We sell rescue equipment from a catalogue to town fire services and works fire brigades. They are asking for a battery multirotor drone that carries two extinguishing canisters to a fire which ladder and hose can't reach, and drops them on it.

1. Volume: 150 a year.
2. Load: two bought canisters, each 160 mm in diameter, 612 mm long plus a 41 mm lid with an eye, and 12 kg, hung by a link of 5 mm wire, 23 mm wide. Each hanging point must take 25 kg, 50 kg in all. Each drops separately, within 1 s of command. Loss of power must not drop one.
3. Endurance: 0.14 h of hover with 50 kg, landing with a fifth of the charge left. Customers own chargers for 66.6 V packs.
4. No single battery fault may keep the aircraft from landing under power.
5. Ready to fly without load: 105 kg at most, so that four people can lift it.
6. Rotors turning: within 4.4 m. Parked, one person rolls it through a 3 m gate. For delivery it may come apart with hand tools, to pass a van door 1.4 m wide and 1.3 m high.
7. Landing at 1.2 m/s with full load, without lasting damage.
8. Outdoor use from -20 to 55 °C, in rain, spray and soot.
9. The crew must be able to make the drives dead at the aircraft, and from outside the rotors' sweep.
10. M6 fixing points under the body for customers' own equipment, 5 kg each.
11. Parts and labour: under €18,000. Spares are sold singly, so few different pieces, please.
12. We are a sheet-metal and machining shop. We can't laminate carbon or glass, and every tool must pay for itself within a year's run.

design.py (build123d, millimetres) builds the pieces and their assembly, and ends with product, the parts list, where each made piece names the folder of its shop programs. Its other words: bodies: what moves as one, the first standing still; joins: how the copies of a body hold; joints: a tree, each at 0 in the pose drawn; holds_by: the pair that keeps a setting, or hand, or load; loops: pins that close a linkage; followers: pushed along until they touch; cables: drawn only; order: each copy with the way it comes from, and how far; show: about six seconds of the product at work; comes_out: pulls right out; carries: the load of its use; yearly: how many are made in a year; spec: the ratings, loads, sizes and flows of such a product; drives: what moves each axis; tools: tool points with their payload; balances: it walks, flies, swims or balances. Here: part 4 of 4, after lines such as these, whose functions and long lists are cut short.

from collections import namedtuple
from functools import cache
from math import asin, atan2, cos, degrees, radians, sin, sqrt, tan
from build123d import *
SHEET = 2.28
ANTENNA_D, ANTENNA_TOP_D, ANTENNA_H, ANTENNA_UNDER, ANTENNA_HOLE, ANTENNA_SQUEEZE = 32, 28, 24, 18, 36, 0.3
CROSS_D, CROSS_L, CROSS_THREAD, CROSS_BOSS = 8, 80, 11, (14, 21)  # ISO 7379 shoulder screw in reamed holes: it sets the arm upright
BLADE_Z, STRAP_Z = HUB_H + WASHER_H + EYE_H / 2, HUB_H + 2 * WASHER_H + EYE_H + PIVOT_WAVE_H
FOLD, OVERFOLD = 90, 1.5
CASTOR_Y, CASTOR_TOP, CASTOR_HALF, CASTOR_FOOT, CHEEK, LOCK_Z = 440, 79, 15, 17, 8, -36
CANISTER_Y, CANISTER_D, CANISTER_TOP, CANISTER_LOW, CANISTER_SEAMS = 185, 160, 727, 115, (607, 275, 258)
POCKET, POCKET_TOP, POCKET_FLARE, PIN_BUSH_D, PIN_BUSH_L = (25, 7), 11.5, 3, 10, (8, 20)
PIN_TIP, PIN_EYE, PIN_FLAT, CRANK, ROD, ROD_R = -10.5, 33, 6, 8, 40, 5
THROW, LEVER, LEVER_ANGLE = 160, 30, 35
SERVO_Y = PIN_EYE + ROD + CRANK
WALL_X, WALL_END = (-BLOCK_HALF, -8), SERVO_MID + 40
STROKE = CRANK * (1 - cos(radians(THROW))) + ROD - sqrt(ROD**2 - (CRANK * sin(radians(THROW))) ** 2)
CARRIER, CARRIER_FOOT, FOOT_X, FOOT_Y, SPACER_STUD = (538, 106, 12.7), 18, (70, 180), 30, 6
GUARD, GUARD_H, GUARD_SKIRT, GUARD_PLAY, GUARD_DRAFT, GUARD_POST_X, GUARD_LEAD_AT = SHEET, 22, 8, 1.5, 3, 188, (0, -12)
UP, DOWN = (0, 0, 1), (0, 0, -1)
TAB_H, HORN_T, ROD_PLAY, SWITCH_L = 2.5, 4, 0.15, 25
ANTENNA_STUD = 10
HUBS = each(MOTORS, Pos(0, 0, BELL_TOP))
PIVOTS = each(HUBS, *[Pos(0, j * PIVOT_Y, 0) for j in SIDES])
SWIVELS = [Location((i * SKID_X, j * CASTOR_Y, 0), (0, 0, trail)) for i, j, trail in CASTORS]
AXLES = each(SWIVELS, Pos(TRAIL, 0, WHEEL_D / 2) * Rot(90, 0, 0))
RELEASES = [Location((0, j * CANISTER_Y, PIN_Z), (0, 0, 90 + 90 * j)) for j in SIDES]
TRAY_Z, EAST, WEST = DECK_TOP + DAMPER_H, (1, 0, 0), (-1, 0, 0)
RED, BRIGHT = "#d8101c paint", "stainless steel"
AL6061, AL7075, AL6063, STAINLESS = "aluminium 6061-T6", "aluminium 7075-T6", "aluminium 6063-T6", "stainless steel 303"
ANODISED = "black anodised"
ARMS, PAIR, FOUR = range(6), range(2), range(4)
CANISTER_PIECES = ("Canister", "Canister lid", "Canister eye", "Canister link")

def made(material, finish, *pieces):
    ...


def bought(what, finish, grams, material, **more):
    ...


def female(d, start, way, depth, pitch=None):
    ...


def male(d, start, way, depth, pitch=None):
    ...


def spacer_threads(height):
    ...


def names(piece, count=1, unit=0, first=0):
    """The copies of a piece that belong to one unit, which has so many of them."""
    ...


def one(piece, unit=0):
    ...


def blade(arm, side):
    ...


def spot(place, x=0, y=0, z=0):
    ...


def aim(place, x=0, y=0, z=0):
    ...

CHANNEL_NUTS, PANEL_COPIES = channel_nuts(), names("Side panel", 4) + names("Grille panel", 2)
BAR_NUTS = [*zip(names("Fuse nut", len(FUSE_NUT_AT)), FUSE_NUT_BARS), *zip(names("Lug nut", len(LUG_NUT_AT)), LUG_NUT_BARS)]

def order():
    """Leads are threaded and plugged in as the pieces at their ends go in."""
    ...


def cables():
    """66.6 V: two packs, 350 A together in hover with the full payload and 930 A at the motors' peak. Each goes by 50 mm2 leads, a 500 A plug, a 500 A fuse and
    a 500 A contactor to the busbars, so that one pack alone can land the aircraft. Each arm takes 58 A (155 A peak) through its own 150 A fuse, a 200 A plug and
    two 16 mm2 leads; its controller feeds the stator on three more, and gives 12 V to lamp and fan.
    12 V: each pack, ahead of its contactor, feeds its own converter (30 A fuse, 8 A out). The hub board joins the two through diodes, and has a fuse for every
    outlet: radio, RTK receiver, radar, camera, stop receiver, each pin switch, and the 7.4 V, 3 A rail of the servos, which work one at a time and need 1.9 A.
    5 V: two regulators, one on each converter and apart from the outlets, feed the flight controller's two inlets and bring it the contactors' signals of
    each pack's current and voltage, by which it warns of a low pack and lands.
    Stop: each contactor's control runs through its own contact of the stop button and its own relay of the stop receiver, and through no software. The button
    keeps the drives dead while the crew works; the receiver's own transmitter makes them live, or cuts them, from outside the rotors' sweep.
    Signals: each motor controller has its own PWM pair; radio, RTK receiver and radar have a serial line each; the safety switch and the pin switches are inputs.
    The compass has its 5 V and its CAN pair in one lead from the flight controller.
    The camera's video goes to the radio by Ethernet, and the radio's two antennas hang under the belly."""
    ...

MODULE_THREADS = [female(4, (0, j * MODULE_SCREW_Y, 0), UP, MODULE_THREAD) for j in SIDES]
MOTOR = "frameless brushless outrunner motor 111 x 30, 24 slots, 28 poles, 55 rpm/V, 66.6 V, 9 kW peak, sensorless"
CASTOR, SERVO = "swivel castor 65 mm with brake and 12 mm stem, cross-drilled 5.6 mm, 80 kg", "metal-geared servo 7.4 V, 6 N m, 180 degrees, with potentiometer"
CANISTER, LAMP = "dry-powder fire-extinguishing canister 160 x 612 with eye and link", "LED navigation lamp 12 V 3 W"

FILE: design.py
# Screws without thread lock or a lock nut are bought with a nylon patch: they are undone in service, or sit by plastics that the liquid would crack.
STANDARD_PARTS = {
    "BEARING 6004": ["Bearing outer ring", "Bearing inner ring"],
    "CLINCH M4": ["Module nut"],  # like the standoffs, of the hardened kind that goes into 7075
    "CLINCH M5": ["Fuse nut"],
    "CLINCH M6": ["Clinch nut", "Lug nut"],
    "ISO7040 M5": ["Skid nut"],
    "ISO10642 M3x8": ["Pod screw"],
    "ISO10642 M5x16": ["Release screw, thread lock"],
    "ISO10642 M6x20": ["Motor screw, thread lock"],
    "ISO2338 5x14": ["Hoop dowel"],
    "ISO2338 6x70": ["Pod dowel"],
    "ISO4035 M12x1": ["Bulkhead nut"],
    "ISO4035 M16x1": ["Stop button nut"],
    "ISO4035 M8x1": ["Pin switch nut"],
    "ISO4762 M3x10": ["Servo screw, thread lock"],
    "ISO4762 M4x12": ["Lamp screw", "Controller screw, thread lock"],
    "ISO4762 M5x8": ["Fuse screw"],
    "ISO4762 M5x20": ["Hub screw, thread lock"],
    "ISO4762 M5x100": ["Pod bolt"],
    "ISO4762 M6x10": ["Lug screw"],
    "ISO4762 M6x16": ["Beam bolt, thread lock"],
    "ISO4762 M6x20": ["Saddle bolt, thread lock"],
    "ISO4762 M6x25": ["Pinch screw"],
    "ISO7380 M3x8": ["Board screw"],
    "ISO7380 M4x12": ["Panel screw", "Floor screw"],
    "ISO7380 M4x8": ["Module screw", "Guard screw"],
    "ISO7380 M4x10": ["Busbar screw"],
    "ISO7380 M4x20": ["Fan screw"],
    "ISO7380 M5x16": ["Leg screw, thread lock"],
    "ISO7380 M5x60": ["Skid bolt"],
    "ISO7380 M6x12": ["Belly screw, thread lock", "Deck screw, thread lock", "Bracket screw, thread lock"],
    "ISO7380 M8x16": ["Retainer screw, thread lock"],
    "ISO7380 M8x30": ["Pivot screw, thread lock"],
    "ROD M6x20": ["Post stud, thread lock"],
    "STANDOFF M3x12": ["Standoff"],
}
ROTOR_PIECES = {"Magnet ring": 1, "Bell cap": 1, "Motor shaft": 1, "Bearing inner ring": 2, "Bearing spacer": 1, "Shaft retainer": 1, "Retainer screw, thread lock": 1,
                "Hub plate": 1, "Hub screw, thread lock": 4, "Blade bush": 2, "Friction washer": 4, "Pivot wave washer": 2, "Hub strap": 1, "Pivot screw, thread lock": 2}
BLADES = [(f"blade {k + 1}{'ab'[j]}", k, j) for k in ARMS for j in PAIR]

product = {
    "name": "Six-rotor firefighting drone",
    "yearly": 150,
    "balances": True,
    "pieces": {
        **made(AL7075, ANODISED, "Belly plate", "Deck plate", "Arm tube", "Motor plate", "Pod floor", "Hub plate", "Hub strap", "Payload beam", "Bell cap"),
        **made(AL6061, ANODISED, "Arm socket", "Root sleeve", "Pod clamp", "Motor base", "Leg tee", "Castor saddle", "Hoop saddle", "Release frame", "Saddle pad", "Skid left", "Skid right", "Keel bracket"),
        **made(AL6061, "aluminium", "Cover post", "Antenna mast", "Bearing spacer"),
        **made(AL6063, ANODISED, "Heat sink"),
        **made("aluminium 5052-H32", ANODISED, "Keel", "Frame web", "Controller tray"),
        **made("aluminium 5052-H32", "aluminium", "Type plate"),
        **made(STAINLESS, BRIGHT, "Motor shaft", "Shaft retainer", "Blade bush"),
        **made("stainless steel 420", BRIGHT, "Release pin"),
        **made("alloy steel 42CrMo4", "black paint", "Hoop"),
        **made("phosphor bronze", "bronze", "Release rod"),
        **made("ABS", RED, "Top cover", "Side panel", "Grille panel"),
        **made("ASA", "#181c20 plastic", "Pod shell"),
        **made("fabric", "black fabric", "Vent screen"),
        **made("rubber EPDM", "black rubber", "Skid cap", "Lead guide"),
        **made("acetal (POM)", "black plastic", "Pack rail"),
        **made("phenolic laminate", "#6b4226 plastic", "Busbar carrier"),
        **made("copper", "tin", "Minus busbar", "Plus busbar", "Input busbar", "Link busbar", "Fuse pad", "Converter terminal"),
        **made("PC V0", "clear", "Busbar guard"),
        **made("FR4", "green plastic", "Hub board"),
        **{name: {"bought": size, "finish": BRIGHT} for size, pieces in STANDARD_PARTS.items() for name in pieces},
        "Stator": bought(MOTOR, "copper", 1150, "steel"),
        "Magnet ring": bought(MOTOR, "#20262b paint", 500, "steel"),
        "Wave washer": bought("wave spring 35 x 41.6 for a 6004 bearing, free height 3, 100 N at 2", BRIGHT, 1.6, "stainless spring steel 301", flexible=True),
        "Pivot wave washer": bought("nested wave spring 15 x 25, 2 turns of 0.35, free height 1.3, 145 N at 0.9, solid at 0.7", BRIGHT, 1.7, "stainless spring steel 301", flexible=True),
        "Friction washer": bought("PTFE-lined steel thrust washer 14 x 26 x 1.5", "#2a2d30 paint", 4, "stainless steel"),
        **{f"Blade {hand}": bought(f"carbon-laminate blade of a 44 inch folding propeller, {hand}, 3200 rpm", "#17191b plastic", 170, "carbon fibre laminate") for hand in ("CCW", "CW")},
        "Arm cross bolt": bought("shoulder screw ISO 7379 8 x 80, M6, with nylon patch", BRIGHT, 40, "stainless steel", threads=[male(6, (0, 0, -CROSS_L), DOWN, CROSS_THREAD)]),
        "Motor controller": bought("potted, finned motor controller 18S 66.6 V 200 A, opto-isolated PWM input, 12 V outlet", "aluminium", 380, "aluminium"),
        "Pod fan": bought("sealed fan 80 x 80 x 15, IP68, 12 V 4 W", "black plastic", 60, "PBT-GF30"),
        "Navigation lamp": bought(LAMP, "#181c20 plastic", 70, "PC"),
        "Lamp lens": bought(LAMP, "#3a4046 plastic", 2, "PC"),
        "Castor stem": bought(CASTOR, "#20262b paint", 70, "steel"),
        "Castor fork": bought(CASTOR, "#20262b paint", 170, "steel"),
        "Castor wheel": bought(CASTOR, "#141618 plastic", 95, "PA6"),
        "Castor pin": bought("ball-lock pin 5 x 30", BRIGHT, 10, "stainless steel"),
        "Release servo": bought(SERVO, "black plastic", 70, "aluminium"),
        "Servo horn": bought(SERVO, "#b01820 paint", 5, "aluminium", threads=[female(3, (0, SERVO_Y - CRANK, 0), WEST, HORN_T)]),
        "Rod screw, thread lock": bought("shoulder screw 4 x 2.6, M3", BRIGHT, 1, "stainless steel", threads=[male(3, (0, 0, -SHEET - 2 * ROD_PLAY), DOWN, HORN_T)]),
        **{f"{size} pin bush": bought(f"dry-running PTFE-lined plain bush 8 x 10 x {length}", "bronze", length / 5, "phosphor bronze") for size, length in zip(("Short", "Long"), PIN_BUSH_L)},
        "Pin switch": bought("inductive proximity switch M8 x 1, 12 V, NPN, range 1.5 mm", "blackened steel", 10, "stainless steel", threads=[male(8, (0, 0, SWITCH_L), DOWN, SWITCH_L, 1)]),
        "Canister": bought(CANISTER, "#d00f45 plastic", 11400, "HDPE", prop=True),
        "Canister lid": bought(CANISTER, "#1b2733 plastic", 520, "HDPE", prop=True),
        "Canister eye": bought(CANISTER, RED, 40, "steel", prop=True),
        "Canister link": bought(CANISTER, BRIGHT, 20, "stainless steel"),
        "Battery pack": bought("lithium battery pack 18S 66.6 V 30 Ah 20 C in a hard case, with protection and thermistor, and with a heated bag 12/24 V with thermostat", "#1c1e20 plastic", 13500, "PC"),
        "Pack screw": bought("star grip screw 32, M6x20 on a 92 mm stem, with nylon patch", "black plastic", 60, "stainless steel", threads=[male(6, (0, 0, 0), DOWN, 20)]),
        "Pack fuse": bought("bolt-down fuse 500 A 80 V, 51 mm between bolts", "#d9a520 plastic", 25, "copper"),
        "Arm fuse": bought("time-lag bolt-down fuse 150 A 80 V, 30 mm between bolts", "#3070c0 plastic", 12, "copper"),
        "Converter fuse": bought("bolt-down fuse 30 A 80 V, 30 mm between bolts", "#e07020 plastic", 12, "copper"),
        "Contactor": bought("solid-state contactor 100 V 500 A, blocking both ways, with precharge, a self-acting trip for reverse current adjustable up to 400 A, 0 to 3.3 V outputs for current and pack voltage, 12 V control", "aluminium", 130, "aluminium"),
        "Power socket": bought("keyed touch-safe socket, 2 poles, 200 A", "#e0b020 plastic", 36, "PA6"),
        "Arm plug": bought("keyed latching plug, 2 poles, 200 A", "#e0b020 plastic", 28, "PA6"),
        "Pack socket": bought("keyed shrouded pin socket, 2 poles, 500 A", "#e0b020 plastic", 80, "PA6"),
        "Pack plug": bought("keyed touch-safe latching plug with long grip, 2 poles, 500 A", "#e0b020 plastic", 130, "PA6"),
        "Carrier foot": bought("hexagon spacer M4 x 18, male and female", BRIGHT, 5, "stainless steel", threads=spacer_threads(CARRIER_FOOT)),
        "Guard post": bought("nylon hexagon spacer M4 x 22, male and female", "white plastic", 1, "PA6", threads=spacer_threads(GUARD_H)),
        "Damper": bought("rubber damper ball 14 x 12", "black rubber", 2, "silicone"),
        "Loom grommet": bought("grommet 36 mm", "black rubber", 3, "rubber EPDM"),
        "Lead grommet": bought("grommet 14 mm", "black rubber", 1, "rubber EPDM"),
        "Flight controller": bought("flight controller 5 V 4 W with two supply inlets, three IMUs, barometer and a CAN port", "#3a3f45 paint", 90, "aluminium"),
        "Compass": bought("three-axis compass module 5 V 0.2 W, CAN, with two locating pegs", "black plastic", 15, "PC"),
        "Radio": bought("data and video radio 12 V 12 W with fan, Ethernet and two antenna ports", "black plastic", 160, "PC"),
        "Converter": bought("DC-DC converter 66.6 V to 12 V 100 W, current-limited", "aluminium", 260, "aluminium"),
        "RTK receiver": bought("dual-antenna RTK receiver 12 V 2 W", "black plastic", 60, "PC"),
        "Camera": bought("downward Ethernet camera 12 V 3 W", "black plastic", 110, "PC", threads=MODULE_THREADS),
        "Height radar": bought("radar altimeter 12 V 2 W", "black plastic", 80, "PC", threads=MODULE_THREADS),
        "Safety switch": bought("sealed push button switch M12, 12 V", "black plastic", 8, "PA6", threads=[male(12, (0, 0, 0), DOWN, 12, 1)]),
        "Stop button": bought("sealed latching emergency stop button M16, two breaking contacts, 12 V", "red plastic", 20, "PA6", threads=[male(16, (0, 0, 0), DOWN, 14, 1)]),
        "Stop receiver": bought("radio stop receiver 12 V 1 W with two latching relays and its own antenna, supplied with its hand transmitter", "black plastic", 70, "PC", threads=MODULE_THREADS),
        "Radio antenna": bought("low-profile radio antenna, M12 bulkhead mount", "black plastic", 20, "ASA", threads=[male(12, (0, 0, 0), DOWN, 12, 1)]),
        "Antenna": bought("helical GNSS antenna with an M6 stud", RED, 30, "ASA", threads=[male(6, (0, 0, -ANTENNA_UNDER), DOWN, ANTENNA_STUD)]),
        "Antenna seal": bought("grommet 36 mm, red", "#b81420 plastic", 3, "silicone"),
        "Cover screw": bought("folding D-ring screw M6x14 with nylon patch", BRIGHT, 9, "stainless steel", threads=[male(6, (0, 0, 0), DOWN, 14)]),
        "Cover washer": bought("push-on retaining washer for M6", "white plastic", 0.2, "PA6"),
        "Cover seal": bought("self-adhesive foam wedge profile 5 x 7 with a slip film", "black foam", 15, "foam"),
    },
    "bodies": {
        "frame": ["Belly plate-1"],
        **{f"rotor {k + 1}": [c for piece, count in ROTOR_PIECES.items() for c in names(piece, count, k)] for k in ARMS},
        **{name: [blade(k, j)] for name, k, j in BLADES},
        **{f"{part} {k + 1}": [one(f"Castor {part}", k)] for k in FOUR for part in ("fork", "wheel")},
        **{f"horn {k + 1}": [one("Servo horn", k), one("Rod screw, thread lock", 2 * k + 1)] for k in PAIR},
        **{f"rod {k + 1}": [one("Release rod", k)] for k in PAIR},
        **{f"pin {k + 1}": [one("Release pin", k), one("Rod screw, thread lock", 2 * k)] for k in PAIR},
        **{f"canister {k + 1}": [one(piece, k) for piece in CANISTER_PIECES] for k in PAIR},
    },

    "joins": [
        *[[c, piece, "press"] for piece, nuts in CHANNEL_NUTS.items() for flange in nuts for c in flange],
        *[[one(a, k), one(b, k), how] for k in ARMS for a, b, how in (("Root sleeve", "Arm tube", "glue"), ("Arm socket", "Root sleeve", "clamp"), ("Stator", "Motor base", "glue"),
                                                                       ("Magnet ring", "Bell cap", "glue"), ("Motor shaft", "Bell cap", "press"), ("Lamp lens", "Navigation lamp", "glue"))],
        *[[c, one("Arm tube", k), "press"] for k in ARMS for c in names("Lead guide", 2, k)],
        *[[one("Pod dowel", k), one("Pod floor", k), "press"] for k in ARMS],
        *[[one("Hoop dowel", k), one("Saddle pad", k), "press"] for k in FOUR],
        *[[one("Castor pin", k), one("Castor saddle", k), "snap"] for k in FOUR],
        *[[one(f"{size} pin bush", k), one("Release frame", k), "press"] for size in ("Short", "Long") for k in PAIR],
        *[[one("Skid cap", k), ("Skid left-1", "Skid right-1")[k // 2], "press"] for k in FOUR],
        *[join for count, socket, plug, bar in ((ARMS, "Power socket", "Arm plug", "Fuse pad"), (PAIR, "Pack socket", "Pack plug", "Input busbar")) for k in count
          for join in ([one(socket, k), "Minus busbar-1", "solder"], [one(socket, k), one(bar, k), "solder"], [one(plug, k), one(socket, k), "snap"])],
        *[[c, bar, "press"] for c, bar in BAR_NUTS],
        *[[c, "Deck plate-1", "press"] for c in names("Standoff", 4) + names("Module nut", 8)],
        *[[c, plate, "snap"] for c in names("Damper", 4) for plate in ("Deck plate-1", "Controller tray-1")],
        *[[c, plate, "snap"] for c, plate in zip(names("Lead grommet", 7), ["Belly plate-1"] * 2 + ["Deck plate-1"] * 4 + ["Busbar guard-1"])],
        *[[c, plate, "snap"] for piece, plate in (("Loom grommet", "Deck plate-1"), ("Antenna seal", "Top cover-1")) for c in names(piece, 2)],
        *[[one("Cover washer", k), one("Cover screw", k), "press"] for k in FOUR],
        *[[one("Vent screen", k), copy, "glue"] for k, copy in enumerate(PANEL_COPIES)],
        ["Flight controller-1", "Controller tray-1", "glue"], ["Compass-1", "Deck plate-1", "glue"], ["Type plate-1", "Side panel-3", "glue"],
        ["Cover seal-1", "Side panel-1", "glue"],  # the tape sticks on all six panels, and is slit at their seams
    ],
    "joints": [
        *[{"name": f"rotor {k + 1}", "type": "hinge", "on": "frame", "moves": f"rotor {k + 1}", "at": HUBS[k].position, "axis": (UP, DOWN)[k % 2]} for k in ARMS],
        *[{"name": name, "type": "hinge", "on": f"rotor {k + 1}", "moves": name, "at": spot(PIVOTS[2 * k + j], z=BLADE_Z), "axis": (UP, DOWN)[j], "range": [-OVERFOLD, 2 * FOLD + OVERFOLD],
           "holds_by": [one("Friction washer", 4 * k + 2 * j + 1), blade(k, j)]} for name, k, j in BLADES],
        *[{"name": f"swivel {k + 1}", "type": "hinge", "on": "frame", "moves": f"fork {k + 1}", "at": spot(SWIVELS[k], z=CASTOR_TOP - 8), "axis": UP} for k in FOUR],
        *[{"name": f"wheel {k + 1}", "type": "hinge", "on": f"fork {k + 1}", "moves": f"wheel {k + 1}", "at": AXLES[k].position, "axis": aim(AXLES[k], z=1)} for k in FOUR],
        *[joint for k, at in enumerate(RELEASES) for joint in (
            {"name": f"release {k + 1}", "type": "hinge", "on": "frame", "moves": f"horn {k + 1}", "at": spot(at, WALL_X[1], SERVO_Y), "axis": aim(at, 1), "range": [0, THROW]},
            {"name": f"rod {k + 1}", "type": "hinge", "on": f"horn {k + 1}", "moves": f"rod {k + 1}", "at": spot(at, 1, PIN_EYE + ROD), "axis": aim(at, 1)},
            {"name": f"pin {k + 1}", "type": "slide", "on": "frame", "moves": f"pin {k + 1}", "at": at.position, "axis": aim(at, y=1), "range": [0, STROKE]},
            {"name": f"drop {k + 1}", "type": "slide", "on": "frame", "moves": f"canister {k + 1}", "at": at.position, "axis": DOWN, "range": [0, CANISTER_LOW - 5], "comes_out": True})],
    ],
    "followers": [{"joint": f"drop {k + 1}", "between": [one("Canister link", k), one("Release pin", k)], "toward": 1} for k in PAIR],
    "loops": [{"between": [f"rod {k + 1}", f"pin {k + 1}"], "at": spot(at, 1, PIN_EYE), "axis": aim(at, 1)} for k, at in enumerate(RELEASES)],
    "drives": [*[{"joint": f"rotor {k + 1}", "by": [one("Stator", k), one("Magnet ring", k)], "rated": 14, "peak": 28, "speed": 18000} for k in ARMS],
               *[{"joint": f"release {k + 1}", "by": [one("Release servo", k), one("Servo horn", k)], "rated": 3, "peak": 6, "speed": 300} for k in PAIR]],
    "tools": [{"on": one("Release pin", k), "at": at.position, "payload_kg": 25} for k, at in enumerate(RELEASES)],
    "carries": [{"on": [one("Release pin", k)], "newtons": 500} for k in PAIR],
    "cables": cables(),
    "order": order(),
    "show": [{"move": {name: FOLD for name, _, _ in BLADES}, "seconds": 1.2},
             {"move": {f"rotor {k + 1}": 720 for k in ARMS}, "seconds": 1.6, "steady": True},
             {"move": {"release 1": THROW, **{f"rotor {k + 1}": 1080 for k in ARMS}}, "seconds": 0.8, "steady": True},
             {"move": {"release 2": THROW, **{f"rotor {k + 1}": 1440 for k in ARMS}}, "seconds": 0.8, "steady": True},
             {"move": {f"rotor {k + 1}": 1800 for k in ARMS}, "seconds": 0.8, "steady": True},
             {"move": {f"rotor {k + 1}": 2160 for k in ARMS}, "seconds": 0.8, "steady": True}],
    "spec": {"grams": 90000, "volts": 66.6, "watts": 23000, "run_hours": 0.14, "use": "vehicle, outdoor", "celsius": [-20, 55], "rpm": 2300},
}
